I visited a farm-machinery maker that sells through dealers to fruit growers. They want a remote-controlled, petrol-electric tracked mower for orchards. It mows under low branches, where a tractor can't go and nobody likes to walk with a trimmer. They expect to sell 200 a year.

**Size**
- It must pass under 850 mm at every setting.
- At most 1,550 mm wide, 1,650 mm long and 450 kg, for the dealers' trailers.

**Work**
- Cuts at least 850 mm in one pass.
- Cutting height is set remotely, from 30 to 180 mm.
- The grass hides stones, roots and prunings. A hit must not end the day's work.
- At least 3 km/h, and 15 degree slopes all day.
- Mean ground pressure under 25 kPa, because wet alleys rut.
- Two hours of normal mowing on one filling.

**Electrics**
- 24 V system, with 2,400 W for travel.
- Electrics protected to IP54. The machine lives outdoors and is hosed down.
- It carries the customer's navigation terminal and its two satellite antennas. These screw onto 5/8-11 threads and must stand at least 750 mm apart.

**Knocks and safety**
- 2,000 N straight back on whatever meets a tree first.
- 500 N down on the top guarding, from a branch or a person leaning on it.
- Someone walking behind must be able to stop everything by hand.
- It must stop driving forward when it touches a trunk.
- Blade guarding to ISO 5395.

**Cost**
They aim at 8,000 euros for parts and labour. They don't want to pay for large tools at this volume. Dealers should be able to replace worn or bent parts with ordinary workshop tools.

How it is made and who supplies it is up to us.

# The design

## What the orchard asks of the drive

I size the tracks at the 450 kg limit. On 15 degrees, with a rolling resistance of 0.1, the pull is 450 × 9.81 × (0.259 + 0.097) = 1,570 N. The sprocket has 14 teeth at 60 mm pitch, so its working radius is 134 mm. That makes 105 N m per side.

Turning on the spot adds about 48 N m per side (friction 0.6, 640 mm of track on the ground, 1,192 mm gauge). The peak is then about 153 N m.

Ground pressure at 450 kg is 4,415 N / (2 × 150 × 640 mm) = 23 kPa, so a stock 150 mm track is wide enough.

## Fitting a wide cut into a short, low machine

| Question | Chosen | Turned down | Why it loses |
|---|---|---|---|
| Cutter | Two spindles, staggered 160 mm fore and aft | One 850 mm blade | Its deck would be 195 mm longer, and the machine 1,670 mm |
| Engine | On the deck, rising with it | On the frame | Over 150 mm of lift the shorter belt, 244 mm between centres, would run up to 17 degrees out of line |
| Track motors | Upright on worm reducers | In line with the sprockets | The 130 mm motors would lie 115 mm above the ground, in mud and clippings |
| Blade tips | Swinging | One rigid bar | A rigid tip passes the whole blow of a stone to spindle and belt |

The deck hangs between the tracks. A box at each end holds the electrics: drivers and controls at the rear, batteries at the front.

## Cutting among stones

Each spindle carries a fixed bar with two swinging tips. The tips reach 247 mm from the spindle, and the spindles stand 243 mm either side of the middle. The cut is 980 mm wide, and the two strips overlap by 9 mm. The tip circles miss each other by 17 mm, so the spindles need no timing.

At 3,200 rpm the tips run at 83 m/s. A tip pulls on its pivot with 0.136 kg × 0.204 m × 335² = 3.1 kN, which holds it out in grass and lets it fold back from a root. All bolt heads under the blades are countersunk.

A 608 cc engine drives each spindle 1:1 by a V-belt through an electric clutch with a brake. A 25 N m load pulls 417 N on the 60 mm pulley radius. Sprung idlers keep the slack sides tight.

## Lifting deck and engine together

Four bell cranks with 220 mm arms carry the deck. A tie rod joins the two on each side, so the deck stays level. The cut runs from 20 to 200 mm. The hangers have slots that let the deck rise up to 30 mm on its shoes over a hump.

Deck and engine weigh about 110 kg by estimate, or 540 N per side. The worst case is the lowest cut: 540 × 201 / 91 mm = 1,190 N on each push rod, which is rated at 2,500 N. The rods need 111 mm of their 120 mm stroke, and their screws hold without current.

## Tracks and their drive

Each 1.2 kW motor gives 3.8 N m. Through a 40:1 worm at 70% efficiency that is 106 N m, against the 105 needed, with 230 N m at peak. At 3,000 rpm the track runs at 75 × 0.84 m = 63 m/min, or 3.8 km/h. The 8 N m motor brakes hold the machine on a slope: 15 degrees asks 1,143 N × 0.134 m / 2 / 40 = 1.9 N m of each.

At peak the track pulls 230 / 0.134 = 1,720 N, 35 mm outboard of the outer bearing. From the pull alone, without the track's preload, that bearing sees 2.9 kN, and a 6205 carries 7.8 kN at rest; the preload must still be added. The key's flank sees 18,400 N / (28 × 3 mm) = 219 MPa, so shaft and hub are C45. A 9.53 mm doubler stiffens the side plate behind the bearing housing.

Each side has four road wheels, the middle two on a rocking arm that swings 5 degrees each way. An M16 screw tensions the idler.

## Materials and processes at 200 a year

Pressed or cast parts would need tools that this volume can't repay. The frame is therefore flat plate, folded sheet and sawn tube, with simple turned parts.

| Pieces | Material | Process |
|---|---|---|
| Side plates, legs, track beams | S235, 4.76 and 6.35 mm | Laser cut, beams folded, welded |
| Deck, engine mount | S235, 2.66 and 4.76 mm | Laser cut, folded; deck corners welded |
| Cage, bumper | S235 square tube | Sawn, arches rolled, welded |
| Boxes, lids, tank | DC01, 1.52 mm | Laser cut, folded or rolled, welded |
| Wheels | S235 discs on a tube hub | Laser cut, turned, welded, then bored |
| Drive shafts, spindles | C45 | Turned, key seats milled |
| Bearing housings | 6061-T6 | Turned |
| Blades | Wear steel 450 HB | Laser cut, ground |
| Top rollers | Acetal | Turned |
| Flaps, deck curtain | EPDM | Die cut |

Folding asks for constant thickness and relief at the corners. Wheel bearing seats are bored after welding, because the weld pulls them out of round. One bearing housing serves both sprocket shafts and both spindles.

Engine, clutch, alternator, motors, reducers, drivers, push rods, tracks, bearings and belts are bought.

## Power, cables and stopping

At their rating both motors draw 2,400 W / 0.85 / 28 V = 101 A, and clutch and controls about 3 A. The 28 V, 110 A alternator covers that only if the assumed 85% holds and it gives full output hot at 4,270 rpm. Two 12 V batteries in series start the engine and carry the peaks.

The long cables follow the side members in clips. Five cables and the fuel hose cross to the moving deck in free loops with about 60 mm of slack over the whole lift.

The stop button on the rear lid has two contacts. Each drops its own relay, and either relay cuts drives, blade clutch, push rods and ignition. The bumper's switch strip cuts forward drive and clutch only, so the machine can back away from a tree.

## Building and servicing it

1. Weld and coat the frame, then fit wheels, drives, tracks and lift.
2. Build the deck on a bench with spindles, engine and belts, and pin it to the cranks.
3. Fit boxes, wiring and tank, then cage and bumper.
4. Fit the blades last.

Each lid opens after one thumb screw. A hatch under the deck gives access to the clutch. Track tension is set with a spanner through windows in the beam.

## Check against the brief

- **Height, 850 mm:** met. The cage makes it 830 mm at every cut. The engine's top reaches about 748 mm at the highest cut, and 778 mm if the deck also floats up there.
- **Width and length:** met as drawn, 1,376 and 1,475 mm against 1,550 and 1,650; the bumper's travel, at least 124 mm, will make it 1,599 mm long or more.
- **Mass, 450 kg:** estimated at 400 kg with fuel and cables; to be weighed.
- **Cut, 850 mm wide and 30 to 180 mm high:** met, 980 mm and 20 to 200 mm. For setting it remotely the model has only the terminal's 4G modem; a hand-held remote's receiver must be added.
- **Stones and roots:** to be tested.
- **Speed, 3 km/h:** met, 3.8 km/h.
- **15 degrees all day:** to be tested. The calculation leaves almost no margin at 450 kg. At 400 kg it needs 94 N m of 106. If the motors run hot, 50:1 reducers still give 3.0 km/h.
- **Ground pressure, 25 kPa:** 20 kPa at the estimated mass, 23 kPa at the limit; met.
- **Two hours:** to be tested. An average of 6 kW burns about 2.8 l/h, and the tank holds 8.6 l.
- **24 V and 2,400 W:** two 1,200 W motors on 24 V are provided, but their steady supply isn't shown. The alternator's hot output must be measured, and a larger one fitted if it falls short.
- **IP54:** to be tested. Gaskets, glands and filtered vents are provided. The fan's guard is rated for splashes, not for hosing, so it needs a hood; the ratings of motors, push rods, clutch, alternator and starter relay, outside the boxes, must be checked.
- **Terminal and antennas:** met. The terminal sits in the rear box, and the antennas stand 850 mm apart, against 750, on 5/8-11 threads.
- **2,000 N at the front:** to be tested at the brackets and corner plates. The bumper tube itself holds: at its very end, 2,000 × 248 / 2,840 mm³ = 175 MPa, against 235.
- **500 N on top:** met for the cage; to be tested for the engine's cover, which a hand can still reach between the rails. In mid-rail, 500 × 1,094 / 4 / 2,840 mm³ = 48 MPa, against 235.
- **Stop by hand:** provided; to be tested.
- **Stop at a trunk:** to be tested for the switch, missed for the knock. The switch cuts forward drive, but not before a hard knock at full speed. The machine then carries 221 J; over the strip's 25 mm that averages 8.8 kN, above the bumper's 2,000 N. Navigation must slow it near trees, but a hand on the remote control may not, so the bumper must give way on dampers, and stay square when a trunk meets only its end. At a steady 2,000 N and the full 450 kg that takes 248 J / 2,000 N = 124 mm; the length limit leaves 175 mm, and whether the drive lets go within the rest must be tested. The motors' rotors hold about 80 J each besides; what reaches the bumper must be worked out.
- **ISO 5395:** to be tested. The skirt ends 5 mm below the cut, and a rubber curtain hangs over the outlet.
- **8,000 euros:** not costed; parts and labour must be priced before release. Folded and welded plate, stock worm reducers and the shared bearing housing serve it.
- **No large tools:** met. Only the rubber and foam pieces need a die, and a simple one.
- **Repair by dealers:** met for blades, wheels, tracks, cage and bumper, which come off with ordinary tools; missed for the track beams, which are welded to the frame. They must be bolted to its legs instead; that joint has to be worked out, and adds some mass. Missed too for the deck's shoes, which wear and are welded on; they must be bolted.

Trade-offs I accept:
- The cage leaves only 20 mm under the height limit. If it were 120 mm lower, the antennas would stand 13 mm above it, and the engine's top about 40 mm at the highest cut, so a branch could strike them first; at 2,000 N a mast would see 2,000 × 285 / 679 mm³ = 840 MPa. At 830 mm even the cross rails, 34 mm lower, lie above both. They have the bumper's 3 mm wall: 2,000 N in mid-rail means 2,000 × 1,094 / 4 / 2,840 mm³ = 193 MPa, against 235, where a 1.5 mm wall would see 326 MPa. The cage's feet under that push, and reception between its tubes, must be tested.
- The tracks run outside the cut and leave 181 mm on each side for the next pass.
- With the alternator at full output, about 11 N m remains for each spindle. Cutting uphill must be tested with that, and a stronger engine fitted if it stalls.
- The idler has no recoil spring, so a stone caught in the track loads its screw directly.

The model that follows still has the fixed bumper, the welded beams and the welded shoes. All three must be changed before release, and the remote's receiver and the fan's hood added.

design.py (build123d, millimetres) builds the pieces and their assembly, and ends with product, the parts list, where each made piece names the folder of its shop programs. Its other words: bodies: what moves as one, the first standing still; joins: how the copies of a body hold; joints: a tree, each at 0 in the pose drawn; stops: copies that meet at the end of a range; loops: pins that close a linkage; couples: gears, screws, belts and cables; rolls: how it runs on the floor; springs: their two ends; cables: drawn only; order: each copy with the way it comes from, and how far; show: about six seconds of the product at work; along: threaded on before the wire is fixed; bends: pressed aside as the other moves; yearly: how many are made in a year; spec: the ratings, loads, sizes and flows of such a product; drives: what moves each axis; tolerances: datums, sizes and fits that matter, by piece. Part 1 of 5:

FILE: design.py
"""Tracked petrol-electric orchard mower. x to the machine's right, y forward, z up from the ground."""

from math import acos, asin, atan2, cos, degrees, dist, hypot, pi, radians, sin, sqrt, tan

from build123d import *


SIDES = (-1, 1)  # left, right
ENDS = (-1, 1)  # rear, front
X, Y, Z = Vector(1, 0, 0), Vector(0, 1, 0), Vector(0, 0, 1)
ON_BASE = (Align.CENTER, Align.CENTER, Align.MIN)

# Stock sheet and plate, by gauge
FOIL, SHEET, STRAP, DECK_T, WEB_T, PLATE, HEAVY, CRANK_T, SPROCKET_T = 0.91, 1.52, 2.28, 2.66, 3.04, 4.76, 6.35, 9.53, 12.7
PITCH = {3: 0.5, 4: 0.7, 5: 0.8, 6: 1, 8: 1.25, 10: 1.5, 12: 1.75, 16: 2}
CLEAR = {3: 3.4, 4: 4.5, 5: 5.5, 6: 6.6, 8: 9, 10: 11, 12: 13.5, 16: 17.5}
CLINCH = {4: (5.4, 7.9, 2), 6: (8.7, 11, 4)}  # self-clinching nuts: hole, body, height
FIT_SHIM, SUNK_HEAD = 2, 26.9  # shims are chosen at assembly from 1 to 3 thick, to fill a welded or folded gap; head of ISO 10642 M12

# Frame
HALF_LENGTH = 700
INNER_X, OUTER_X = 370, 494  # inboard faces of the two plates of a side member
RAIL_GAP = OUTER_X - INNER_X - PLATE
RAIL_X = OUTER_X - RAIL_GAP / 2
RAIL_BOTTOM, RAIL_TOP, CHEEK_BOTTOM, CHEEK_TOP = 295, 370, 140, 330
LEG_Y = 400  # the arch over the deck ends here
CORNER_FOOT_X, CORNER_FOOT_TOP = 514, 188
CORNER_BOLT_X, CORNER_BOLT_Z = (396, 468), 257
CROSS_TUBE, CROSS_WALL, CROSS_Z = 50.8, 2.5, 310
ANGLE, CRUSH_TUBE, CRUSH_WALL = 38.1, 12.7, 1.5
CHEEK_WINDOW, CHEEK_WINDOW_AT = (224, 116, 30), (547, 215)
CLIP_Y, CLIP_BOLT_Z, CLIP_X, CLIP_Z, CLIP_T = 215, 312, 352, 345, 2

# Cage and bumper
CAGE_X, CAGE_TUBE, CAGE_WALL = 585, 38.1, 2
FOOT_Z, FOOT_X, POST_TOP, ARCH_RISE, ARCH_ANGLE = 290, 372, 730, 100, 15
ARCH_R = (HALF_LENGTH * sin(radians(ARCH_ANGLE)) - ARCH_RISE * cos(radians(ARCH_ANGLE))) / (1 - cos(radians(ARCH_ANGLE)))
KNEE_LENGTH = (HALF_LENGTH - ARCH_R * sin(radians(ARCH_ANGLE))) / cos(radians(ARCH_ANGLE))
ARCH_MITRE = (90 - ARCH_ANGLE) / 2
ARCH_CENTRE_Z = POST_TOP + ARCH_RISE - ARCH_R
RAIL_TUBE, RAIL_WALL, RAIL_ANGLE = 31.75, 3, 9.3
BUMPER_LENGTH, BUMPER_WALL, BUMPER_Z, EDGE_DEPTH = 1360, 3, 309, 25
BRACKET_X = sum(CORNER_BOLT_X) / 2

# Tracks: rubber, 150 x 60 x 46
TRACK_X, TRACK_WIDTH, TRACK_PITCH, TRACK_LINKS = 596, 150, 60, 46
CARCASS, TREAD, GUIDE_LUG, GUIDE_GAP = 14, 14, 20, 26
TEETH, SPROCKET_ROOT, SPROCKET_TIP = 14, 127, 138
CORD_R = TEETH * TRACK_PITCH / (2 * pi)
SPROCKET = (-500, 180)
WHEEL_R, WHEEL_Y, WHEEL_WINDOWS = 65, (-310, -104, 120, 330), (93, 18)
WHEEL_Z = TREAD + CARCASS + WHEEL_R
IDLER_R, IDLER, IDLER_WINDOWS = 75, (530.3, 196.2), (103, 27)
TRACK_WHEELS = [(*SPROCKET, SPROCKET_ROOT), (WHEEL_Y[0], WHEEL_Z, WHEEL_R), (WHEEL_Y[3], WHEEL_Z, WHEEL_R), (*IDLER, IDLER_R)]
BEAM_WIDTH, BEAM_TOP, BEAM_BOTTOM = 156, 180, 70
LONG_GAP, SHORT_GAP = BEAM_WIDTH - 2 * PLATE, 100
BOGIE_PIN, CRANK_PIN = LONG_GAP - 2 * FIT_SHIM, RAIL_GAP - 2 * FIT_SHIM
RIB_HALF, RIB_HEIGHT, RIB_Y = 68, 55, (-345, 252, 347)
TIE_X, TIE_Y = TRACK_X - RIB_HALF + CAGE_TUBE / 2, (HEAVY - LEG_Y, RIB_Y[0] - PLATE / 2)
HUB_LENGTH, HUB_TUBE, HUB_WALL, HUB_D, DISC_X = 95, 57.15, 7.94, 55, 34  # two discs run on the unbroken rubber outside the guide lugs
WHEEL_BEARING, SHAFT_BEARING = (20, 47, 14), (25, 52, 15)  # 6204 and 6205
WHEEL_SEAT, AXLE_D = WHEEL_BEARING[1] - 0.02, WHEEL_BEARING[0] - 0.013  # the middles of N7 and g6: the ring that turns is tight, the other slides
SHAFT_SEAT, JOURNAL_D, END_FLOAT = SHAFT_BEARING[1] - 0.01, SHAFT_BEARING[0] + 0.008, 0.3  # K7 and k6; the spacer is so much longer than the shoulders lie apart
SLEEVE_D, SLEEVE_WALL, SLEEVE_PLAY = 25.4, 2.5, 0.6
BOGIE, BOGIE_SWING, BOGIE_SHOULDER = (sum(WHEEL_Y[1:3]) / 2, 143), 5, 85
PIVOT_TUBE, PIN_TUBE, PIVOT_WALL, PIVOT_PIN_D, BUSH_D, BUSH_FLANGE, PIVOT_PLAY = 31.75, 20.637, 4.76, 19.96, 23, 1.5, 0.4
RAM, RAM_CORNER, RAM_Y, RAM_STOP_Y, RAM_THREAD, SLIDE_RANGE = 31.75, 2, (221, 392), 315, 76, (-34, 20)
GUIDE_Y, GUIDE_INSIDE, ANCHOR_Y, JAM_NUT = (244, 355), 32.6, 150, 8
COLLAR_Y = ANCHOR_Y + CRANK_T + 0.2
BEAM_WINDOWS = ((-310, -100, 80, 25), (5, ANCHOR_Y - 1, 80, 8), (176, GUIDE_Y[0] - 1, 66, 8))  # from, to, width, corner
ROLLER_R, ROLLER_Y, ROLLER_SPAN = 35, -40, 41

# Track drive: 1.2 kW servo motor on a size 63 worm reducer
RATIO, WORM_OFFSET, REDUCER_HALF, BELL_TOP = 40, 63, 51.5, 165
WORM_HUB_HALF, REDUCER_SPIGOT, REDUCER_THREAD = 56, 80, 14  # as the NMRV 063
MOTOR_X, MOTOR_Y, MOTOR_Z = OUTER_X - REDUCER_HALF, SPROCKET[0] - WORM_OFFSET, SPROCKET[1] + BELL_TOP
MOTOR_SQUARE, MOTOR_HEIGHT, MOTOR_PCD, MOTOR_FLANGE = 130, 254, 145, 12
HOUSING_LENGTH, HOUSING_SPIGOT, HOUSING_FLANGE, HOUSING_PCD, SPIGOT_D = 60, 8, 8, 95, 70
HOUSING_X, SPACER_LENGTH = OUTER_X + PLATE + CRANK_T, HOUSING_LENGTH + HOUSING_SPIGOT - 2 * SHAFT_BEARING[2]
SHIM = HOUSING_X - HOUSING_SPIGOT - MOTOR_X - WORM_HUB_HALF  # chosen at assembly, so that the reducer's bearings carry no end load
SHAFT_D, SLIP_D, KEY_WIDTH, KEY_HEIGHT, KEY_DEPTH, KEY_LENGTH = 25, 24.97, 8, 7, 4, 36  # key to DIN 6885
KEYWAY_TO = SHAFT_D / 2 + 3.3
SHAFT_X, SPROCKET_HUB_X, SPROCKET_PCD = (388, 612.5), (572, 614), 72
SHAFT_KEY_X, END_THREAD, BLADE_THREAD, STOP_THREAD = (MOTOR_X, 592), 18, 26, 15

# Deck lift: a parallelogram of bell cranks on each side
STUBBLE, STUBBLE_RANGE = 60, (20, 200)
LIFT_X, CRANK_Y, CRANK_Z, CRANK_ARM = 397, (-330, 100), 335, 220
TIE_EYE, ROD_EYE, ROD_ANCHOR = (0, 150), (45, 140), (465, 490)
FORK_WIDTH, FORK_SLOT, PIN_D, EYE_D = 24, 11.3, 11.95, 12.2
TIE_ROD = 320
DECK_FLOAT, HANGER_WEB, HANGER_X = 30, 25, (FORK_WIDTH - PLATE) / 2  # the deck hangs in slots, and rises where its shoes meet the ground

# Deck and cutter
DECK_X, DECK_Y, DECK_UNDER = 505, 348, STUBBLE + 85
DECK_Z = DECK_UNDER + DECK_T
SKIRT, DECK_RIB_Y, DECK_RIB_DEPTH = 93, 240, 45  # the skirt ends 5 below the cut all round, to ISO 5395
OUTLET_X, OUTLET_WIDTH, OUTLET_LINTEL, CURTAIN_Z, CURTAIN_SCREWS = -140, 380, 36, DECK_Z - 20, (-180, -60, 60, 180)
SHOE_WIDTH, SHOE_Y, SHOE_TOE, SHOE_ANGLE = 40, 215, 28, 40
SPINDLES = ((-243, 80), (243, -80))
BLADE_TURN = (20, 110)
BLADE_PIVOT, BLADE_Z, BEVEL, LAND = 180, STUBBLE + 5.3, 25, 0.5
FIXED_EDGE, SWING_EDGE = (50, 150, -45), (-26, 66, -25)  # from, to, side
FLATS, FLAT_LENGTH = 20, 5.5
BLADE_BUSH_D, BLADE_BUSH_FLANGE, ROTOR_BOTTOM = 25, 38.1, STUBBLE - 3.2  # all bolt heads are sunk above this
SPINDLE_Z = BLADE_Z + HEAVY - FLAT_LENGTH
PULLEY_R, PULLEY_LENGTH, BELT_OFFSET, BELT_TOP, BELT_DEPTH, GROOVE_DEPTH, GROOVE_ANGLE = 60, 42, 10, 13, 8, 12, 38  # section A
PULLEY_SPACER = 14
PULLEY_Z = DECK_UNDER + HOUSING_SPIGOT + PULLEY_SPACER + PULLEY_LENGTH / 2
SPINDLE_LENGTH, SPINDLE_KEY_Z = PULLEY_Z + PULLEY_LENGTH / 2 - 1.5 - SPINDLE_Z, PULLEY_Z - 1
TENSIONER_R, TENSIONER_WIDTH, TENSIONER_OFFSETS = 50, 27, (58, 50.5)  # on the back of each belt's slack side, so far from the line between its pulleys
ARM, ARM_LEAN, ARM_TAIL, ARM_TAIL_ANGLE, ARM_SWING, ARM_STOP_R, ARM_PIN = 106, 19, 70, -104, (-18, 12), 42, 46
ARM_Z = PULLEY_Z - BELT_OFFSET - TENSIONER_WIDTH / 2  # its top face
SPRING_WIRE, SPRING_D, SPRING_COILS, SPRING_FREE, SPRING_LENGTH, LUG_HEIGHT, LUG_HOLE = 3, 26, 22, 114, 175, 17, 7  # 188 N, which keeps 135 N in the slack side
HATCH_HOLE, HATCH_D, HATCH_PCD = 160, 204, 182
BAFFLE_R, BAFFLE_ARC, BAFFLE_BAR = 264, (205, 285), (3, 88.9)
MOUNT_X, MOUNT_Y, MOUNT_HEIGHT, MOUNT_FOOT = 325, 190, 130, 36
MOUNT_Z = DECK_Z + MOUNT_HEIGHT
MOUNT_BOLTS = [(x, e * (MOUNT_Y + 21)) for e in ENDS for x in (-290, -95, 95, 290)]
COVER_SCREW = (MOUNT_X - 20, 70)
ENGINE, ENGINE_FOOT, ENGINE_FOOT_T = (0, 60), 90, 14
CRANK_D, CRANK_KEY = 25.4, 6.35  # 1 inch power take-off, 7/16-20 end thread
CHARGE_Z, CHARGE_HUB = DECK_Z + 110, 24
CLUTCH_STUD, GROMMET, GROMMET_HOLE = (105, 60), (150, -110), 16
POWER_CLIP, POWER_CLIP_BORE, LEAD_CLIP, LEAD_CLIP_BORE, CLIP_REACH = (150, 176), 18.2, (200, -176), 11.4, 22
CLIP_WIDTH, DECK_CLIP_WAYS = 16, (225, 45)  # from bolt to eye: each deck clip stands aslant, so that its leads leave over the mount's rounded edge
LOOP_BOWS = {"starter": (-105, 0, 0), "earth": (-110, 0, 0), "clutch": (92, 0, 6), "relay": (93, 0, 0), "engine": (90, 0, 0),
             "fuel": (30, -85, 0)}  # the middle of each service loop to the deck lies so far off the straight line; it keeps 60 of slack over the whole lift and float
LOOP_FULLNESS = 1.3  # how firmly a loop keeps the way in which it leaves its holds
ALTERNATOR_REACH, ALTERNATOR_WAY, ALTERNATOR_TRAVEL, ALTERNATOR_R, ALTERNATOR_LUG = 260, 212, (-15, 20), 45, 90
RELAY, RELAY_HOLES = (250, 120), 50
MUFFLER, GUARD_TOP, GUARD_WIDTH, GUARD_Y, GUARD_SCREWS = (-288, 470), 545, 385, (-346, -232), 200

# Boxes, in their own frame: origin under the middle of the outer face, y inward
BOX_X, BOX_DEPTH, BOX_Z, BOX_HEIGHT, BOX_RIM = 368, 270, 256, 242, 16
BOX_Y = HALF_LENGTH - BOX_DEPTH
LID_BOTTOM, LID_KNEE, LID_TOP, LID_RUN, LID_LAP = 246, 277, 319, 60, 214
GASKET_T, GASKET_WIDTH, GASKET_INSET = 6, 10, 4  # soft foam, squeezed to 4
PAD_T, PAD_GAP, PAD_X = 7, 6.5, 150  # 10 mm foam in that gap; the pad is drawn nearly as squeezed
HINGE_X, HINGE_AXIS, HINGE_HOLES, HINGE_LEAF, LID_OPEN = 312, (-4.5, 245.5), (50, 27), 2, 105
LID_SCREW = (0, 226)
FLOOR_BOLTS, WALL_BOLT_X = [(s * 320, 32) for s in SIDES], 250
FAN, FAN_HOLES, FAN_GUARD_T, FILTER_T = (-262, 122), 82.5, 9, 5
NAMEPLATE, NAMEPLATE_SIZE, NAMEPLATE_HOLES, KEY_SWITCH = (292, 127), (100, 54), 110, (194, 127)
EARTH_SCREWS = ((141, 135), (230, 192))
PANEL_Y, GAUGE_X, SWITCH_X = 185, (-85, 85), (-310, -195, 195, 310)
ISOLATOR, SOCKET, DOME, FRONT_GAUGE = (-315, 140), (-252, 140), (0, 220), (225, 220)
SMALL_HOLE, LARGE_HOLE, GLAND_HOLE, MOTOR_GLAND_HOLE = 22.5, 52.5, 20.5, 25.5  # 22 mm controls, 52 mm instruments, M20 and M25 glands
REAR_GLANDS = {"left rod": (-340, 112), "bumper": (-302, 112), "aerial": (-264, 112), "left antenna": (-226, 112), "right antenna": (226, 112), "right rod": (264, 112),
               "minus": (302, 112), "plus": (340, 112), "deck": (226, 155)}  # all beside the muffler's way
FRONT_GLANDS = {"plus": (-300, 150), "minus": (-254, 150), "starter": (-208, 150), "earth": (-162, 150), "aerial": (274, 150)}
GLAND_MOUTH = 24  # a gland stands so far out of its wall
MOTOR_GLAND, ENCODER_GLAND = (238, 130), (238, 185)  # y and z in each end of the rear box
LID_VENT, LOW_VENT, HOOD_HALF, HOOD_DEPTH, HOOD_Z, VENT_MAT = (130, 284), (130, 133), 118, 22, (-38, 31), (230, 60, 10)
DRAINS, DRAIN_HOLE = [(s * 340, 250) for s in SIDES], 8
DRIVERS, DRIVER_HOLES = ((-240, 125), (240, 125)), (150, 100)
CONTACTOR, EARTH_BAR, FUSE, CHARGE_FUSE, UNIT_HOLES = (65, 72), (-65, 72), (-275, 150), (-275, 200), 56  # the fuses lie in the front box
BRANCH_FUSES = ((-105, 130), (-275, 100))  # in the rear and the front box
TERMINAL, TERMINAL_HOLES = (120, 178), 120
BOARD, BOARD_SIZE, BOARD_HOLES, BOARD_T, STANDOFF = (20, 172), (160, 100), (148, 88), 1.6, 8
PLUGS = {"supply": (-58, -41), "fan": (-42, -41), "stop": (-28, -41), "bumper": (-14, -41), "contactor": (-73, 23), "panel": (44, -41), "left driver": (72, -20), "right driver": (72, 1), "terminal": (72, 20),
         "left rod": (-54, 41), "right rod": (-22, 41), "clutch": (16, 41), "starter": (34, 41), "engine": (54, 41)}  # on the board
BATTERY, BATTERY_Y, BATTERY_BOLT = (175, 166, 125), 135, 200
FLAP_X, FLAP_T, FLAP_BOTTOM, STRIP_HEIGHT, FLAP_SCREW_Z, FLAP_SCREWS = 362, 5, 45, 48, 233, (-340, -170, 0, 170, 340)
FLAP_TOP, FLAP_Y = BOX_Z - 1, HALF_LENGTH - DECK_T - FLAP_T

# Tank and antennas
TANK_R, TANK_X, TANK_Z, TANK_Y, NECK_Y, PICKUP_Y = 95, -537, 472, (-354, -30), -280, -190
NECK_D, PICKUP_D, TANK_SEAM = 45, 8, 0.2
SADDLE_Y, TANK_BOLT_Y, TANK_BOLT_Z = (-280, -100), (-240, -190, -140), 330
ANTENNA_X, ANTENNA_Y, ANTENNA_D, MAST_LENGTH = 425, -10, 188, 285
STUD_D, STUD_PITCH, STUD_LENGTH, STUD_RELIEF = 15.875, 25.4 / 11, 18, (12.5, 4)  # 5/8-11 survey thread


def turned_by(point, angle, origin=(0, 0)):
    c, s = cos(radians(angle)), sin(radians(angle))
    return origin[0] + point[0] * c - point[1] * s, origin[1] + point[0] * s + point[1] * c


def crank_angle(stubble):
    """The cranks lie level in the middle of the lift's range."""
    return degrees(asin((stubble - sum(STUBBLE_RANGE) / 2) / CRANK_ARM))


def rod_length(stubble):
    return dist(ROD_ANCHOR, turned_by(ROD_EYE, crank_angle(stubble), (CRANK_Y[1], CRANK_Z)))


def spans(wheels, offset=0):
    """The straight runs of a belt that goes anticlockwise round wheels (x, y, r), as (start, end, outward angle). r is negative for a wheel on its back."""
    runs = []
    for a, b in zip(wheels, wheels[1:] + wheels[:1]):
        out = degrees(atan2(b[1] - a[1], b[0] - a[0]) - acos((a[2] - b[2]) / dist(a[:2], b[:2])))
        runs.append((turned_by((a[2] + offset, 0), out, a), turned_by((b[2] + offset, 0), out, b), out))
    return runs


CRANK_ANGLE = crank_angle(STUBBLE)
HANGER_EYES = [turned_by((CRANK_ARM, 0), CRANK_ANGLE, (y, CRANK_Z)) for y in CRANK_Y]
TIE_EYES = [turned_by(TIE_EYE, CRANK_ANGLE, (y, CRANK_Z)) for y in CRANK_Y]
ROD_TIP = turned_by(ROD_EYE, CRANK_ANGLE, (CRANK_Y[1], CRANK_Z))
ROD_WAY = Vector(0, ROD_TIP[0] - ROD_ANCHOR[0], ROD_TIP[1] - ROD_ANCHOR[1]).normalized()
TOP_RUN = spans(TRACK_WHEELS)[-1]
ROLLER_Z = TOP_RUN[0][1] - (ROLLER_R + (ROLLER_Y - TOP_RUN[0][0]) * cos(radians(TOP_RUN[2]))) / sin(radians(TOP_RUN[2]))
BELT_WAYS = [degrees(atan2(ENGINE[1] - y, ENGINE[0] - x)) for x, y in SPINDLES]
TENSIONERS = [turned_by((dist(p, ENGINE) / 2, -offset), way, p) for p, way, offset in zip(SPINDLES, BELT_WAYS, TENSIONER_OFFSETS)]
ARM_PIVOTS = [turned_by((-ARM, 0), way + ARM_LEAN, p) for p, way in zip(TENSIONERS, BELT_WAYS)]
ARM_STOPS, ARM_TAILS = ([turned_by((r, 0), way + ARM_LEAN + ARM_TAIL_ANGLE, p) for p, way in zip(ARM_PIVOTS, BELT_WAYS)] for r in (ARM_STOP_R, ARM_TAIL))
ALTERNATOR = turned_by((ALTERNATOR_REACH, 0), ALTERNATOR_WAY, ENGINE)
ALTERNATOR_BOLTS = [turned_by((0, s * ALTERNATOR_LUG), ALTERNATOR_WAY, ALTERNATOR) for s in SIDES]
HATCH_SCREWS = [turned_by((HATCH_PCD / 2, 0), 45 + 90 * k, ENGINE) for k in range(4)]
DECK_CLIP_BOLTS = [turned_by((-CLIP_REACH, 0), way, p) for p, way in zip((LEAD_CLIP, POWER_CLIP), DECK_CLIP_WAYS)]
ENGINE_BOLTS = [(ENGINE[0] + s * ENGINE_FOOT, ENGINE[1] + e * ENGINE_FOOT) for s in SIDES for e in ENDS]


# ---------------------------------------------------------------- sketches and cutters that several pieces use


def outline(corners):
    """A closed sketch through corners (x, y) or (x, y, radius)."""
    area = sum(a[0] * b[1] - b[0] * a[1] for a, b in zip(corners, corners[1:] + corners[:1]))
    with BuildSketch() as sketch:
        Polygon(*[c[:2] for c in (corners if area > 0 else corners[::-1])], align=None)
        for x, y, radius in (c for c in corners if len(c) > 2):
            fillet(sketch.vertices().sort_by_distance((x, y, 0))[0], radius)
    return sketch.sketch


def both_halves(corners):
    """The corners of a right half, followed by their mirror image."""
    return corners + [(-c[0], *c[1:]) for c in corners[::-1]]


def folded(path, thickness, radius):
    """The section of a folded sheet: one face runs along path, and the metal lies to its left."""
    points = [Vector(*p) for p in path]
    ways = [(b - a).normalized() for a, b in zip(points, points[1:])]
    lefts = [Z.cross(w) for w in ways]
    near, far = [path[0]], [tuple(points[0] + lefts[0] * thickness)[:2]]
    for point, before, after in zip(points[1:], lefts, lefts[1:]):
        outside = before.cross(after).Z > 0
        mitre = point + (before + after) * (thickness / (1 + before.dot(after)))
        near.append((point.X, point.Y, radius + thickness * outside))
        far.append((mitre.X, mitre.Y, radius + thickness * (not outside)))
    return outline(near + [path[-1], tuple(points[-1] + lefts[-1] * thickness)[:2]] + far[:0:-1] + far[:1])


def flange(edge_middle, outward, toward, length, leg, thickness, radius):
    """A right-angled flange on a sheet's edge. edge_middle lies on the face that becomes the outside of the bend."""
    with BuildSketch() as section:
        with Locations((0, radius + thickness)):
            Circle(radius + thickness)
            Circle(radius, mode=Mode.SUBTRACT)
        Rectangle(radius + thickness, radius + thickness, align=Align.MIN, mode=Mode.INTERSECT)
        with Locations((radius, radius + thickness)):
            Rectangle(thickness, leg - radius - thickness, align=Align.MIN)
    plane = Plane(edge_middle, x_dir=outward, z_dir=outward.cross(toward))
    return extrude(plane * section.sketch, length / 2, both=True, mode=Mode.PRIVATE)


def half_section(points):
    """The half section of a round piece, from (diameter, z) points, ready to revolve about z."""
    return Plane.XZ * outline([(p[0] / 2, *p[1:]) for p in points])


def tapped(size, depth):
    """A blind tapped hole down from z = 0: the thread, then three pitches of tap drill and its point."""
    core, floor = round(size - PITCH[size] + 0.01, 1), depth + 3 * PITCH[size]
    return revolve(half_section([(0, 0), (size, 0), (size, -depth), (core, -depth), (core, -floor), (0, -floor - 0.3 * core)]), Axis.Z, mode=Mode.PRIVATE)


def square_tube(size, wall):
    with BuildSketch() as section:
        RectangleRounded(size, size, wall + 1)
        RectangleRounded(size - 2 * wall, size - 2 * wall, 1, mode=Mode.SUBTRACT)
    return section.sketch


def keyed_bore(diameter, width, reach):
    with BuildSketch() as bore:
        Circle(diameter / 2)
        Rectangle(reach, width, align=(Align.MIN, Align.CENTER))
    return bore.sketch


def key_seat(z):
    """The pocket for a parallel key on the +x side of a 25 mm shaft."""
    with BuildSketch(Plane((SHAFT_D / 2 - KEY_DEPTH, 0, z), x_dir=Z, z_dir=X)) as pocket:
        SlotOverall(KEY_LENGTH + 0.2, KEY_WIDTH)
    return extrude(pocket.sketch, KEY_HEIGHT, mode=Mode.PRIVATE)


def belt_groove(radius, z, depth=GROOVE_DEPTH):
    """The (diameter, z) points of a section A groove, with z rising."""
    root = BELT_TOP / 2 - depth * tan(radians(GROOVE_ANGLE / 2))
    return [(2 * radius, z - BELT_TOP / 2), (2 * (radius - depth), z - root), (2 * (radius - depth), z + root), (2 * radius, z + BELT_TOP / 2)]


def belt_line(wheels, offset=0):
    """The closed line of a belt or track round its wheels, starting where it runs onto the first."""
    runs, edges = spans(wheels, offset), []
    for wheel, before, after in zip(wheels, runs[-1:] + runs, runs):
        wrap = (after[2] - before[2]) % 360 - 360 * (wheel[2] < 0)
        middle = turned_by((wheel[2] + offset, 0), before[2] + wrap / 2, wheel)
        edges += [Edge.make_three_point_arc(before[1], middle, after[0]), Edge.make_line(after[0], after[1])]
    return Wire(edges)


def rims(part, diameter, *heights):
    """The circular edges of that diameter at those heights."""
    return [e for e in part.edges().filter_by(GeomType.CIRCLE) if abs(2 * e.radius - diameter) < 0.001 and any(abs(e.arc_center.Z - z) < 0.001 for z in heights)]


def bolt_circle(pcd, count=4, start=45):
    return [turned_by((pcd / 2, 0), start + k * 360 / count) for k in range(count)]


def pair(centre, spacing):
    return [(centre[0] + s * spacing / 2, centre[1]) for s in SIDES]


def four(centre, size):
    return [(centre[0] + s * size[0] / 2, centre[1] + e * size[1] / 2) for s in SIDES for e in ENDS]


def board_posts(centre):
    return four(centre, BOARD_HOLES) + [(centre[0], centre[1] + e * BOARD_HOLES[1] / 2) for e in ENDS]


def holes(places, diameter):
    with BuildSketch() as sketch:
        with Locations(*places):
            Circle(diameter / 2)
    return sketch.sketch


def at(x, y, z, axis=Z, across=None):
    """A place whose z runs along axis and whose x runs across."""
    return Location(Plane((x, y, z), x_dir=across or (Z if abs(axis.X) > 0.9 else X), z_dir=axis))


def side_view(x, y=0, z=0, angle=0):
    """The place of a piece that is drawn as seen from the right: its x is forward, its y up."""
    return at(x, y, z, X, Y) * Rot(0, 0, angle)


def end_view(side, y):
    """The place of a flat piece that is drawn as seen from behind on the right side, and is turned over on the left."""
    return at(0, y, 0, -side * Y, side * X)


def in_box(end, x=0, y=0, z=0, axis=Z, across=None):
    return Pos(0, end * HALF_LENGTH, BOX_Z) * Rot(0, 0, 90 + 90 * end) * at(x, y, z, axis, across)


# ---------------------------------------------------------------- frame


def side_plate_outline():
    notch, tip = HALF_LENGTH - CAGE_TUBE - 2, HALF_LENGTH - PLATE
    return outline(both_halves([(LEG_Y - 30, RAIL_BOTTOM, 20), (LEG_Y, RAIL_BOTTOM - 30), (LEG_Y, CHEEK_BOTTOM, 5), (tip, CHEEK_BOTTOM), (tip, FOOT_Z), (notch, FOOT_Z),
                                (notch, CHEEK_TOP, 5), (LEG_Y + 55, CHEEK_TOP, 20), (LEG_Y + 15, RAIL_TOP, 20)]))


def make_inner_plate():
    with BuildPart() as plate:
        with BuildSketch():
            add(side_plate_outline())
            add(holes([(y, CRANK_Z) for y in CRANK_Y], 10.5), mode=Mode.SUBTRACT)
            add(holes([(e * CLIP_Y, CLIP_BOLT_Z) for e in ENDS], CLEAR[6]), mode=Mode.SUBTRACT)
            add(holes([(e * (BOX_Y - CROSS_TUBE / 2 + 10), CROSS_Z) for e in ENDS], 12), mode=Mode.SUBTRACT)  # vents of the cross tubes
            with Locations(*pair((0, CHEEK_WINDOW_AT[1]), 2 * CHEEK_WINDOW_AT[0])):
                RectangleRounded(*CHEEK_WINDOW, mode=Mode.SUBTRACT)  # for the spanner, and to save weight
        extrude(amount=PLATE / 2, both=True)
    return plate.part


def make_outer_plate():
    with BuildPart() as plate:
        with BuildSketch():
            add(side_plate_outline())
            add(outline([(SPROCKET[0] - 105, CHEEK_BOTTOM), (SPROCKET[0] - 50, SPROCKET[1] - 66, 40), (-LEG_Y, SPROCKET[1] - 66), (-LEG_Y, CHEEK_BOTTOM + 10), (SPROCKET[0] - 105, CHEEK_BOTTOM + 10)]))
            add(holes([(y, CRANK_Z) for y in CRANK_Y], 10.5), mode=Mode.SUBTRACT)
            add(holes([(y, TANK_BOLT_Z) for y in TANK_BOLT_Y], CLEAR[8]), mode=Mode.SUBTRACT)
            with Locations(CHEEK_WINDOW_AT):
                RectangleRounded(*CHEEK_WINDOW, mode=Mode.SUBTRACT)  # mud leaves the idler here
            with Locations(SPROCKET):
                Circle(REDUCER_SPIGOT / 2 + 0.5, mode=Mode.SUBTRACT)  # the reducer finds its place on the shaft
                for turn in (45, 135):
                    SlotCenterToCenter(HOUSING_PCD, CLEAR[8], rotation=turn, mode=Mode.SUBTRACT)
        extrude(amount=PLATE / 2, both=True)
    return plate.part


def make_drive_doubler():
    """Welded all round on the outer plate, from the rear leg to the corner plate's foot. It takes the moment of the overhung sprocket."""
    y, z = SPROCKET
    with BuildPart() as doubler:
        with BuildSketch():
            add(outline([(PLATE - HALF_LENGTH, CHEEK_BOTTOM + 5), (y - 90, CHEEK_BOTTOM + 5, 40), (y - 45, z - 60, 40), (-LEG_Y, z - 60), (-LEG_Y, z + 62), (y - 50, z + 62, 60), (PLATE - HALF_LENGTH, CORNER_FOOT_TOP)]))
            with Locations(SPROCKET):
                Circle(SPIGOT_D / 2 + 0.15, mode=Mode.SUBTRACT)
                with Locations(*bolt_circle(HOUSING_PCD)):
                    Circle(CLEAR[8] / 2, mode=Mode.SUBTRACT)
        extrude(amount=CRANK_T / 2, both=True)
    return doubler.part


def frame_leg(reach):
    """A bulkhead of the side member that reaches out to the track beam."""
    inner, beam = INNER_X + PLATE, TRACK_X - BEAM_WIDTH / 2
    with BuildPart() as leg:
        extrude(outline([(inner, CHEEK_BOTTOM), (OUTER_X - 40, CHEEK_BOTTOM, 20), (OUTER_X, 112, 20), (beam, 112), *reach, (OUTER_X, RAIL_BOTTOM - 40), (OUTER_X, RAIL_TOP), (inner, RAIL_TOP)]), HEAVY / 2, both=True)
        with BuildSketch():
            with Locations((RAIL_X - 5, 260)):
                SlotOverall(130, 50, rotation=90)
        extrude(amount=HEAVY, both=True, mode=Mode.SUBTRACT)
    return leg.part


def make_front_leg():
    return frame_leg([(TRACK_X - BEAM_WIDTH / 2, BEAM_TOP - 12)])


def make_rear_leg():
    """The sprocket leaves no room for an end wall in the beam, so an arm over the beam holds it through a tie and a rib."""
    tip = TIE_X + CAGE_TUBE / 2
    return frame_leg([(TRACK_X - BEAM_WIDTH / 2, BEAM_TOP), (tip, BEAM_TOP), (tip, BEAM_TOP + CAGE_TUBE + 3)])


def make_corner_plate():
    edge = OUTER_X + PLATE
    with BuildPart() as plate:
        extrude(outline([(INNER_X, CHEEK_BOTTOM, 2), (CORNER_FOOT_X, CHEEK_BOTTOM, 4), (CORNER_FOOT_X, CORNER_FOOT_TOP, 4), (edge, CORNER_FOOT_TOP, 4), (edge, FOOT_Z), (INNER_X, FOOT_Z)]), PLATE / 2, both=True)
        with Locations(*[(x, CORNER_BOLT_Z) for x in CORNER_BOLT_X]):
            Hole(CLEAR[10] / 2)
    return plate.part


def make_corner_cover():
    with BuildPart() as cover:
        Box(RAIL_GAP, HALF_LENGTH - CAGE_TUBE - 8 - LEG_Y, PLATE)
    return cover.part


def make_antenna_shelf():
    with BuildPart() as shelf:
        Box(RAIL_GAP, 70, PLATE)
        with Locations((ANTENNA_X - RAIL_X, 0)):
            Hole(CLEAR[10] / 2)
    return shelf.part


def make_rod_lug():
    """Anchors a push rod on the front corner cover and against the leg."""
    y, z = ROD_ANCHOR
    with BuildPart() as lug:
        extrude(outline([(LEG_Y, CHEEK_TOP), (y + 85, CHEEK_TOP), (y + 13, z + 16, 14), (y - 13, z + 16, 14), (y - 22, z - 70, 30), (LEG_Y, RAIL_TOP)]), CRANK_T / 2, both=True)
        with Locations(ROD_ANCHOR):
            Hole(EYE_D / 2)
        with Locations((y + 10, CHEEK_TOP + 45)):
            Hole(25)
    return lug.part


def make_cross_tube():
    with BuildPart() as tube:
        extrude(Plane.YZ * square_tube(CROSS_TUBE, CROSS_WALL), INNER_X, both=True)
        extrude(Plane.XZ * holes(pair((0, 0), 2 * WALL_BOLT_X), 13), CROSS_TUBE, both=True, mode=Mode.SUBTRACT)
    return tube.part


def make_cross_web():
    """Stands under a cross tube, in line with the legs, and takes their moment into it."""
    top = CROSS_Z - CROSS_TUBE / 2
    with BuildPart() as web:
        extrude(outline(both_halves([(INNER_X - 200, top - 20, 100), (INNER_X, top - 60), (INNER_X, top)])), WEB_T / 2, both=True)
    return web.part


def make_crush_tube():
    """Welded through a cross tube, where a bolt draws it."""
    with BuildPart() as tube:
        Cylinder(CRUSH_TUBE / 2, CROSS_TUBE)
        Hole(CRUSH_TUBE / 2 - CRUSH_WALL)
    return tube.part


def make_end_angle():
    """Carries a box and its flap. Origin on the heel; one leg runs inward (+y), the other down."""
    with BuildPart() as angle:
        extrude(Plane.YZ * outline([(0, 0), (0, -ANGLE), (HEAVY, -ANGLE), (HEAVY, -HEAVY), (ANGLE, -HEAVY), (ANGLE, 0)]), INNER_X, both=True)
        extrude(Plane.XZ * holes([(x, FLAP_SCREW_Z - BOX_Z) for x in FLAP_SCREWS], 6), -HEAVY, mode=Mode.SUBTRACT)
        extrude(holes([(x, y - HALF_LENGTH + FLAP_Y) for x, y in FLOOR_BOLTS], CLEAR[8]), -HEAVY, mode=Mode.SUBTRACT)
    return angle.part


# ---------------------------------------------------------------- running gear


def make_track_beam():
    half, end = BEAM_WIDTH / 2, LEG_Y + 2
    with BuildPart() as beam:
        extrude(Plane.XZ * folded([(half, BEAM_BOTTOM), (half, BEAM_TOP), (-half, BEAM_TOP), (-half, BEAM_BOTTOM)], PLATE, PLATE), end, both=True)
        side = outline([(-end, 105, 10), (WHEEL_Y[0] - 30, BEAM_BOTTOM, 20), (WHEEL_Y[0] + 100, BEAM_BOTTOM, 15), (WHEEL_Y[0] + 145, 112, 15), (WHEEL_Y[3] - 145, 112, 15), (WHEEL_Y[3] - 100, BEAM_BOTTOM, 15),
                        (WHEEL_Y[3] + 30, BEAM_BOTTOM, 20), (end, 105, 10), (end, BEAM_TOP + 1), (-end, BEAM_TOP + 1)])
        extrude(Plane.YZ * side, BEAM_WIDTH, both=True, mode=Mode.INTERSECT)
        with BuildSketch(Plane.XY.offset(BEAM_TOP)):
            with Locations((0, -end)):
                RectangleRounded(68, 2 * (SPROCKET[0] + SPROCKET_TIP + 12 + end), 8)  # the sprocket passes here
            for rear, front, width, corner in BEAM_WINDOWS:
                with Locations((0, (rear + front) / 2)):
                    RectangleRounded(width, front - rear, corner)  # mud falls through, and a spanner's jaw passes under the tension screw's head and lock nut
        extrude(amount=-PLATE, mode=Mode.SUBTRACT)
        extrude(Plane.YZ * holes([(WHEEL_Y[0], WHEEL_Z), (WHEEL_Y[3], WHEEL_Z), BOGIE], 10.5), BEAM_WIDTH, both=True, mode=Mode.SUBTRACT)
    return beam.part


def make_beam_rib():
    """Stands across the beam. Two of them straddle the ram guide."""
    notch, high = GUIDE_INSIDE / 2 + WEB_T + 0.2, GUIDE_INSIDE + WEB_T
    with BuildPart() as rib:
        extrude(outline(both_halves([(notch, high), (notch, 0), (RIB_HALF, 0), (RIB_HALF, RIB_HEIGHT, 16)])), PLATE / 2, both=True)
    return rib.part


def make_beam_tie():
    """Along +y from the rear leg to a rib."""
    with BuildPart() as tie:
        extrude(Plane.XZ * square_tube(CAGE_TUBE, CAGE_WALL), TIE_Y[0] - TIE_Y[1])
    return tie.part


def make_beam_end():
    """Closes the beam's front end, in line with the leg."""
    half, top = LONG_GAP / 2, BEAM_TOP - PLATE
    with BuildPart() as end:
        extrude(outline(both_halves([(half, top - 50), (half, top - 6), (half - 6, top)])), HEAVY / 2, both=True)
    return end.part


def wheel_hub(seat):
    """A disc is welded against each shoulder; the bearing seats are bored afterwards."""
    half, shoulder, bore = HUB_LENGTH / 2, HUB_LENGTH / 2 - WHEEL_BEARING[2], HUB_TUBE - 2 * HUB_WALL
    end = [(bore, shoulder), (seat, shoulder), (seat, half), (HUB_D, half), (HUB_D, DISC_X), (HUB_TUBE, DISC_X)]
    with BuildPart() as hub:
        revolve(half_section(end + [(d, -z) for d, z in end[::-1]]), Axis.Z)
        chamfer(rims(hub, seat, -half, half), 0.6 + (WHEEL_SEAT - seat) / 2)
        chamfer(rims(hub, HUB_D, -half, half), 0.6)
    return hub.part


def make_wheel_hub():
    return wheel_hub(WHEEL_SEAT)


def wheel_disc(radius, windows):
    with BuildPart() as disc:
        Cylinder(radius, CRANK_T, align=ON_BASE)
        Hole(HUB_D / 2 + 0.15)
        with Locations(*bolt_circle(windows[0], 8, 22.5)):
            Hole(windows[1] / 2)
    return disc.part


def make_road_wheel():
    return wheel_disc(WHEEL_R, WHEEL_WINDOWS)


def make_idler_wheel():
    return wheel_disc(IDLER_R, IDLER_WINDOWS)


def hollow_axle(length, journal, journal_length):
    """A fixed axle, clamped between two plates by an M10 bolt that runs through it."""
    half, middle, bore = length / 2, length / 2 - journal_length, PIN_TUBE - 2 * PIVOT_WALL
    end = [(bore, half), (journal, half), (journal, middle), (PIN_TUBE, middle)]
    with BuildPart() as axle:
        revolve(half_section(end + [(d, -z) for d, z in end[::-1]]), Axis.Z)
        chamfer(rims(axle, journal, -half, half), 0.8)
    return axle.part


def wheel_axle(gap):
    length = gap - 2 * FIT_SHIM
    return hollow_axle(length, AXLE_D, (length - HUB_LENGTH) / 2 + WHEEL_BEARING[2] + 3)


def pivot_pin(length):
    return hollow_axle(length, PIVOT_PIN_D, 25)


def make_long_axle():
    return wheel_axle(LONG_GAP)


def make_short_axle():
    return wheel_axle(SHORT_GAP)


def make_bogie_pin():
    return pivot_pin(BOGIE_PIN)


def make_crank_pin():
    return pivot_pin(CRANK_PIN)


def make_long_sleeve():
    with BuildPart() as sleeve:
        Cylinder(SLEEVE_D / 2, (LONG_GAP - HUB_LENGTH) / 2 - FIT_SHIM - SLEEVE_PLAY, align=ON_BASE)
        Hole(SLEEVE_D / 2 - SLEEVE_WALL)
    return sleeve.part


def pivot_half(pin):
    return pin / 2 - BUSH_FLANGE - PIVOT_PLAY


def pivot_hub(pin, bore=BUSH_D):
    """Reamed right through for its two bushes, after welding."""
    half = pivot_half(pin)
    with BuildPart() as hub:
        Cylinder(PIVOT_TUBE / 2, 2 * half)
        Hole(bore / 2)
        chamfer(rims(hub, bore, -half, half), 0.5 + (BUSH_D - bore) / 2)
    return hub.part


def make_bogie_hub():
    return pivot_hub(BOGIE_PIN)


def make_crank_hub():
    return pivot_hub(CRANK_PIN)


def make_bogie_arm():
    """Its two shoulders stop under the beam at the ends of its swing."""
    reach, drop = WHEEL_Y[2] - BOGIE[0], WHEEL_Z - BOGIE[1]
    top = (BEAM_TOP - PLATE - BOGIE[1] - BOGIE_SHOULDER * sin(radians(BOGIE_SWING))) / cos(radians(BOGIE_SWING))
    with BuildPart() as arm:
        extrude(outline(both_halves([(35, -32, 30), (reach - 15, drop - 22, 20), (reach + 30, drop - 22, 18), (BOGIE_SHOULDER, top)])), PLATE / 2, both=True)
        Hole(PIVOT_TUBE / 2 + 0.15)
        with Locations(*pair((0, drop), 2 * reach)):
            Hole(10.5 / 2)
        with Locations(*pair((0, -16), 150)):
            Hole(15)
    return arm.part


def make_ram_guide():
    """Origin on the beam's top, under the stop screw. The ends of the slot stop the idler."""
    half, top = GUIDE_INSIDE / 2 + WEB_T, GUIDE_INSIDE + WEB_T
    with BuildPart() as guide:
        extrude(Plane.XZ.offset(RAM_STOP_Y - GUIDE_Y[1]) * folded([(half, 0), (half, top), (-half, top), (-half, 0)], WEB_T, 2.5), GUIDE_Y[1] - GUIDE_Y[0])
        with BuildSketch(Plane.XY.offset(top)):
            with Locations((0, sum(SLIDE_RANGE) / 2)):
                SlotOverall(SLIDE_RANGE[1] - SLIDE_RANGE[0] + 13, 15, rotation=90)
        extrude(amount=-WEB_T, mode=Mode.SUBTRACT)
    return guide.part


def make_idler_ram():
    """Along +y from its tapped end."""
    with BuildPart() as ram:
        with BuildSketch(Plane.XZ):
            RectangleRounded(RAM, RAM, RAM_CORNER)
        extrude(amount=RAM_Y[0] - RAM_Y[1])
        with Locations(at(0, 0, 0, -Y)):
            add(tapped(16, RAM_THREAD), mode=Mode.SUBTRACT)
        with Locations((0, RAM_STOP_Y - RAM_Y[0], RAM / 2)):
            add(tapped(8, STOP_THREAD), mode=Mode.SUBTRACT)
    return ram.part


def make_fork_bridge():
    """Lies across the ram's nose."""
    with BuildPart() as bridge:
        with BuildSketch(Plane.YZ):
            RectangleRounded(RAM, RAM, RAM_CORNER)
        extrude(amount=SHORT_GAP / 2, both=True)
    return bridge.part


def make_fork_arm():
    """Origin on the idler's axis."""
    back, half = RAM_Y[1] - IDLER[0], RAM / 2
    with BuildPart() as arm:
        extrude(outline([(back, -half), (18, -half, 12), (18, half, 12), (back, half)]), CRANK_T / 2, both=True)
        Hole(10.5 / 2)
    return arm.part


def make_screw_anchor():
    with BuildPart() as anchor:
        extrude(outline(both_halves([(RIB_HALF, BEAM_TOP - IDLER[1]), (RIB_HALF, -8, 4), (18, 22, 8)])), CRANK_T / 2, both=True)
        Hole(16.4 / 2)
    return anchor.part


def make_roller_ear():
    with BuildPart() as ear:
        extrude(outline(both_halves([(32, BEAM_TOP - ROLLER_Z), (11, 12, 10)])), PLATE / 2, both=True)
        Hole(10.5 / 2)
    return ear.part


def make_top_roller():
    half = ROLLER_SPAN / 2 - 0.5
    with BuildPart() as roller:
        revolve(half_section([(16.3, -half), (28, -half), (28, -11), (2 * ROLLER_R, -11), (2 * ROLLER_R, 11), (28, 11), (28, half), (16.3, half)]), Axis.Z)
        chamfer(rims(roller, 2 * ROLLER_R, -11, 11), 2)
    return roller.part


def make_roller_sleeve():
    with BuildPart() as sleeve:
        Cylinder(8, ROLLER_SPAN)
        Hole(10.2 / 2)
        chamfer(rims(sleeve, 16, -ROLLER_SPAN / 2, ROLLER_SPAN / 2), 0.5)
    return sleeve.part


# ---------------------------------------------------------------- track drive


def make_sprocket():
    with BuildPart() as sprocket:
        with BuildSketch():
            Circle(SPROCKET_ROOT)
            with PolarLocations(0, TEETH):
                add(outline([(SPROCKET_ROOT - 3, -12), (SPROCKET_TIP, -6, 4), (SPROCKET_TIP, 6, 4), (SPROCKET_ROOT - 3, 12)]))
            Circle(45.4 / 2, mode=Mode.SUBTRACT)
            add(holes(bolt_circle(SPROCKET_PCD), 10.5), mode=Mode.SUBTRACT)
            add(holes(bolt_circle(168, 7, 0), 58), mode=Mode.SUBTRACT)
        extrude(amount=SPROCKET_T / 2, both=True)
    return sprocket.part


def make_sprocket_hub():
    length, seat = SPROCKET_HUB_X[1] - SPROCKET_HUB_X[0], TRACK_X - SPROCKET_T / 2 - SPROCKET_HUB_X[0]
    with BuildPart() as hub:
        revolve(half_section([(SHAFT_D, 0), (45, 0), (45, seat - 13), (94, seat - 13), (94, seat), (45, seat), (45, length), (SHAFT_D, length)]), Axis.Z)
        chamfer(rims(hub, 45, 0, length) + rims(hub, SHAFT_D, 0, length) + rims(hub, 94, seat, seat - 13), 0.6)
        extrude(keyed_bore(SHAFT_D - 1, KEY_WIDTH, KEYWAY_TO), length, mode=Mode.SUBTRACT)
        extrude(holes(bolt_circle(SPROCKET_PCD), 10), length, mode=Mode.SUBTRACT)
    return hub.part


def make_drive_shaft():
    """Along z from its inboard end."""
    length, collar, hub, seat = (x - SHAFT_X[0] for x in (SHAFT_X[1], HOUSING_X + HOUSING_LENGTH, SPROCKET_HUB_X[0], HOUSING_X - HOUSING_SPIGOT))
    with BuildPart() as shaft:
        revolve(half_section([(0, 0), (SLIP_D, 0), (SLIP_D, seat - 2), (JOURNAL_D, seat - 1), (JOURNAL_D, collar), (31.75, collar), (31.75, hub), (SLIP_D, hub), (SLIP_D, length), (0, length)]), Axis.Z)
        chamfer(rims(shaft, SLIP_D, 0, length), 0.8)
        with Locations(at(0, 0, length), at(0, 0, 0, -Z)):
            add(tapped(10, END_THREAD), mode=Mode.SUBTRACT)
        add([key_seat(x - SHAFT_X[0]) for x in SHAFT_KEY_X], mode=Mode.SUBTRACT)
    return shaft.part


def make_bearing_housing():
    """Serves the two sprocket shafts and the two blade spindles. Origin on the flange's seat."""
    seat, width, spigot = SHAFT_SEAT, SHAFT_BEARING[2], SPIGOT_D - 0.05
    with BuildPart() as housing:
        revolve(half_section([(seat, -HOUSING_SPIGOT), (spigot, -HOUSING_SPIGOT), (spigot, 0), (114, 0), (114, HOUSING_FLANGE), (72, HOUSING_FLANGE), (66, HOUSING_FLANGE + 3), (66, HOUSING_LENGTH), (seat, HOUSING_LENGTH),
                              (seat, HOUSING_LENGTH - width - END_FLOAT), (46, HOUSING_LENGTH - width - END_FLOAT), (46, width - HOUSING_SPIGOT), (seat, width - HOUSING_SPIGOT)]), Axis.Z)
        chamfer(rims(housing, seat, -HOUSING_SPIGOT, HOUSING_LENGTH) + rims(housing, spigot, -HOUSING_SPIGOT) + rims(housing, 66, HOUSING_LENGTH) + rims(housing, 114, 0, HOUSING_FLANGE), 0.6)
        extrude(holes(bolt_circle(HOUSING_PCD), CLEAR[8]), HOUSING_FLANGE, mode=Mode.SUBTRACT)
    return housing.part


def shaft_spacer(length):
    with BuildPart() as spacer:
        Cylinder(31.75 / 2, length, align=ON_BASE)
        Hole(25.4 / 2)
    return spacer.part

def make_bearing_spacer():
    return shaft_spacer(SPACER_LENGTH)


def plain_washer(outside, bore, thickness):
    with BuildPart() as washer:
        Cylinder(outside / 2, thickness, align=ON_BASE)
        Hole(bore / 2)
    return washer.part


def make_end_washer():
    """Hardened and tempered: it spans a hub's bore under the end screw's whole preload."""
    return plain_washer(38, 11.5, PLATE)


# ---------------------------------------------------------------- deck lift


def bell_crank(head, eyes):
    with BuildPart() as crank:
        extrude(outline([(-28, -28, 26), (CRANK_ARM + 17, -15, 14), (CRANK_ARM + 17, 15, 14), (30, 28, 25), *head]), CRANK_T / 2, both=True)
        Hole(PIVOT_TUBE / 2 + 0.15)
        with Locations((CRANK_ARM, 0), *eyes):
            Hole(EYE_D / 2)
    return crank.part


def make_rear_crank():
    return bell_crank([(16, TIE_EYE[1] + 17, 15), (-16, TIE_EYE[1] + 17, 15)], [TIE_EYE])


def make_front_crank():
    return bell_crank([(ROD_EYE[0] + 19, ROD_EYE[1] + 12, 14), (-16, TIE_EYE[1] + 20, 15)], [TIE_EYE, ROD_EYE])


def make_hanger():
    """Seen from the right, on the deck's top. It carries both eyes of a side, and stands on the deck's ribs."""
    (rear, eye), (front, _) = ((y, z - DECK_Z) for y, z in HANGER_EYES)
    tail, top = -DECK_RIB_Y - 15, eye + 20
    with BuildPart() as hanger:
        with BuildSketch():
            add(outline([(tail, 0), (front + 24, 0), (front + 19, top, 17), (front - 19, top, 17), (front - 30, HANGER_WEB, 20), (rear + 30, HANGER_WEB, 20), (rear + 19, top, 17), (rear - 19, top, 17),
                         (rear - 30, HANGER_WEB, 20), (tail, HANGER_WEB, 15)]))
            with Locations(*[(y, eye - DECK_FLOAT / 2) for y in (rear, front)]):
                SlotCenterToCenter(DECK_FLOAT, EYE_D, rotation=90, mode=Mode.SUBTRACT)
        extrude(amount=PLATE / 2, both=True)
    return hanger.part


def make_hanger_gusset():
    """Props an eye toward the side skirt."""
    with BuildPart() as gusset:
        extrude(outline([(0, 0), (78, 0), (78, 6), (6, 85), (0, 85)]), WEB_T / 2, both=True)
    return gusset.part


# ---------------------------------------------------------------- deck and cutter


def make_deck():
    """Origin in the middle of its top face."""
    bend, relief = 2 * DECK_T, 3
    flat_x, flat_y = DECK_X - bend, DECK_Y - bend
    with BuildPart() as deck:
        with BuildSketch():
            Rectangle(2 * flat_x, 2 * flat_y)
            with Locations(*SPINDLES):
                Circle(SPIGOT_D / 2 + 0.15, mode=Mode.SUBTRACT)
                with Locations(*bolt_circle(HOUSING_PCD)):
                    Circle(CLEAR[8] / 2, mode=Mode.SUBTRACT)
            add(holes(MOUNT_BOLTS, CLEAR[8]), mode=Mode.SUBTRACT)
            add(holes([ENGINE], HATCH_HOLE) + holes(HATCH_SCREWS, CLINCH[6][0]), mode=Mode.SUBTRACT)
            add(holes(ARM_PIVOTS, 10.5) + holes(ARM_STOPS, 8.4), mode=Mode.SUBTRACT)
        extrude(amount=-DECK_T)
        for outward, reach, half in ((X, flat_x, flat_y), (-X, flat_x, flat_y), (Y, flat_y, flat_x), (-Y, flat_y, flat_x)):
            add(flange(outward * reach, outward, -Z, 2 * (half - relief), SKIRT, DECK_T, DECK_T))
            with BuildSketch(Plane(outward * (reach + DECK_T) - Z * SKIRT, x_dir=Z.cross(outward), z_dir=outward)):
                Rectangle(2 * (half + DECK_T - 0.3), SKIRT - bend - relief, align=(Align.CENTER, Align.MIN))  # the skirts meet at the corners, and are welded there
            extrude(amount=DECK_T)
        with BuildSketch(Plane.XZ.offset(DECK_Y)):
            with Locations((OUTLET_X, -SKIRT)):
                RectangleRounded(OUTLET_WIDTH, 2 * (SKIRT - OUTLET_LINTEL), 12)  # the clippings leave here, under the curtain
            add(holes([(OUTLET_X + x, CURTAIN_Z - DECK_Z) for x in CURTAIN_SCREWS], CLEAR[6]))
        extrude(amount=-DECK_T, mode=Mode.SUBTRACT)
    return deck.part


def make_deck_rib():
    """Under the deck from skirt to skirt, it takes the engine mount's load to the hangers. Origin on its top edge."""
    half = DECK_X - DECK_T - 0.3
    with BuildPart() as rib:
        extrude(outline(both_halves([(half, -DECK_RIB_DEPTH), (half, -4), (half - 4, 0)])), WEB_T / 2, both=True)
    return rib.part


def make_deck_shoe():
    """Under a corner of the skirt, with its toe toward +y. Origin on its top face."""
    heel = DECK_Y + 3
    with BuildPart() as shoe:
        extrude(Plane.YZ * folded([turned_by((SHOE_TOE, 0), SHOE_ANGLE, (heel, 0)), (heel, 0), (SHOE_Y, 0)], PLATE, PLATE), SHOE_WIDTH / 2, both=True)
    return shoe.part


def curtain_sheet(height, thickness):
    """Origin on the row of screws."""
    with BuildPart() as sheet:
        with BuildSketch():
            with Locations((0, 13 - height / 2)):
                RectangleRounded(OUTLET_WIDTH + 30, height, 3)
            add(holes([(x, 0) for x in CURTAIN_SCREWS], CLEAR[6]), mode=Mode.SUBTRACT)
        extrude(amount=thickness)
    return sheet.part


def make_deck_curtain():
    return curtain_sheet(CURTAIN_Z + 13 - DECK_Z + SKIRT, FLAP_T)


def make_curtain_strip():
    return curtain_sheet(26, DECK_T)


def make_deck_hatch():
    """Comes off from below, for the clutch and the belts."""
    with BuildPart() as hatch:
        Cylinder(HATCH_D / 2, DECK_T, align=ON_BASE)
        with Locations(*bolt_circle(HATCH_PCD)):
            Hole(CLEAR[6] / 2)
    return hatch.part


def make_spindle_doubler():
    with BuildPart() as doubler:
        Cylinder(75, DECK_T, align=ON_BASE)
        Hole(SPIGOT_D / 2 + 0.5)
        with Locations(*bolt_circle(HOUSING_PCD)):
            Hole(CLEAR[8] / 2 + 0.5)
    return doubler.part


def make_baffle():
    with BuildPart() as baffle:
        with BuildSketch(Plane.XZ):
            with Locations((BAFFLE_R, 0)):
                Rectangle(*BAFFLE_BAR)
        revolve(axis=Axis.Z, revolution_arc=BAFFLE_ARC[1] - BAFFLE_ARC[0])
    return baffle.part
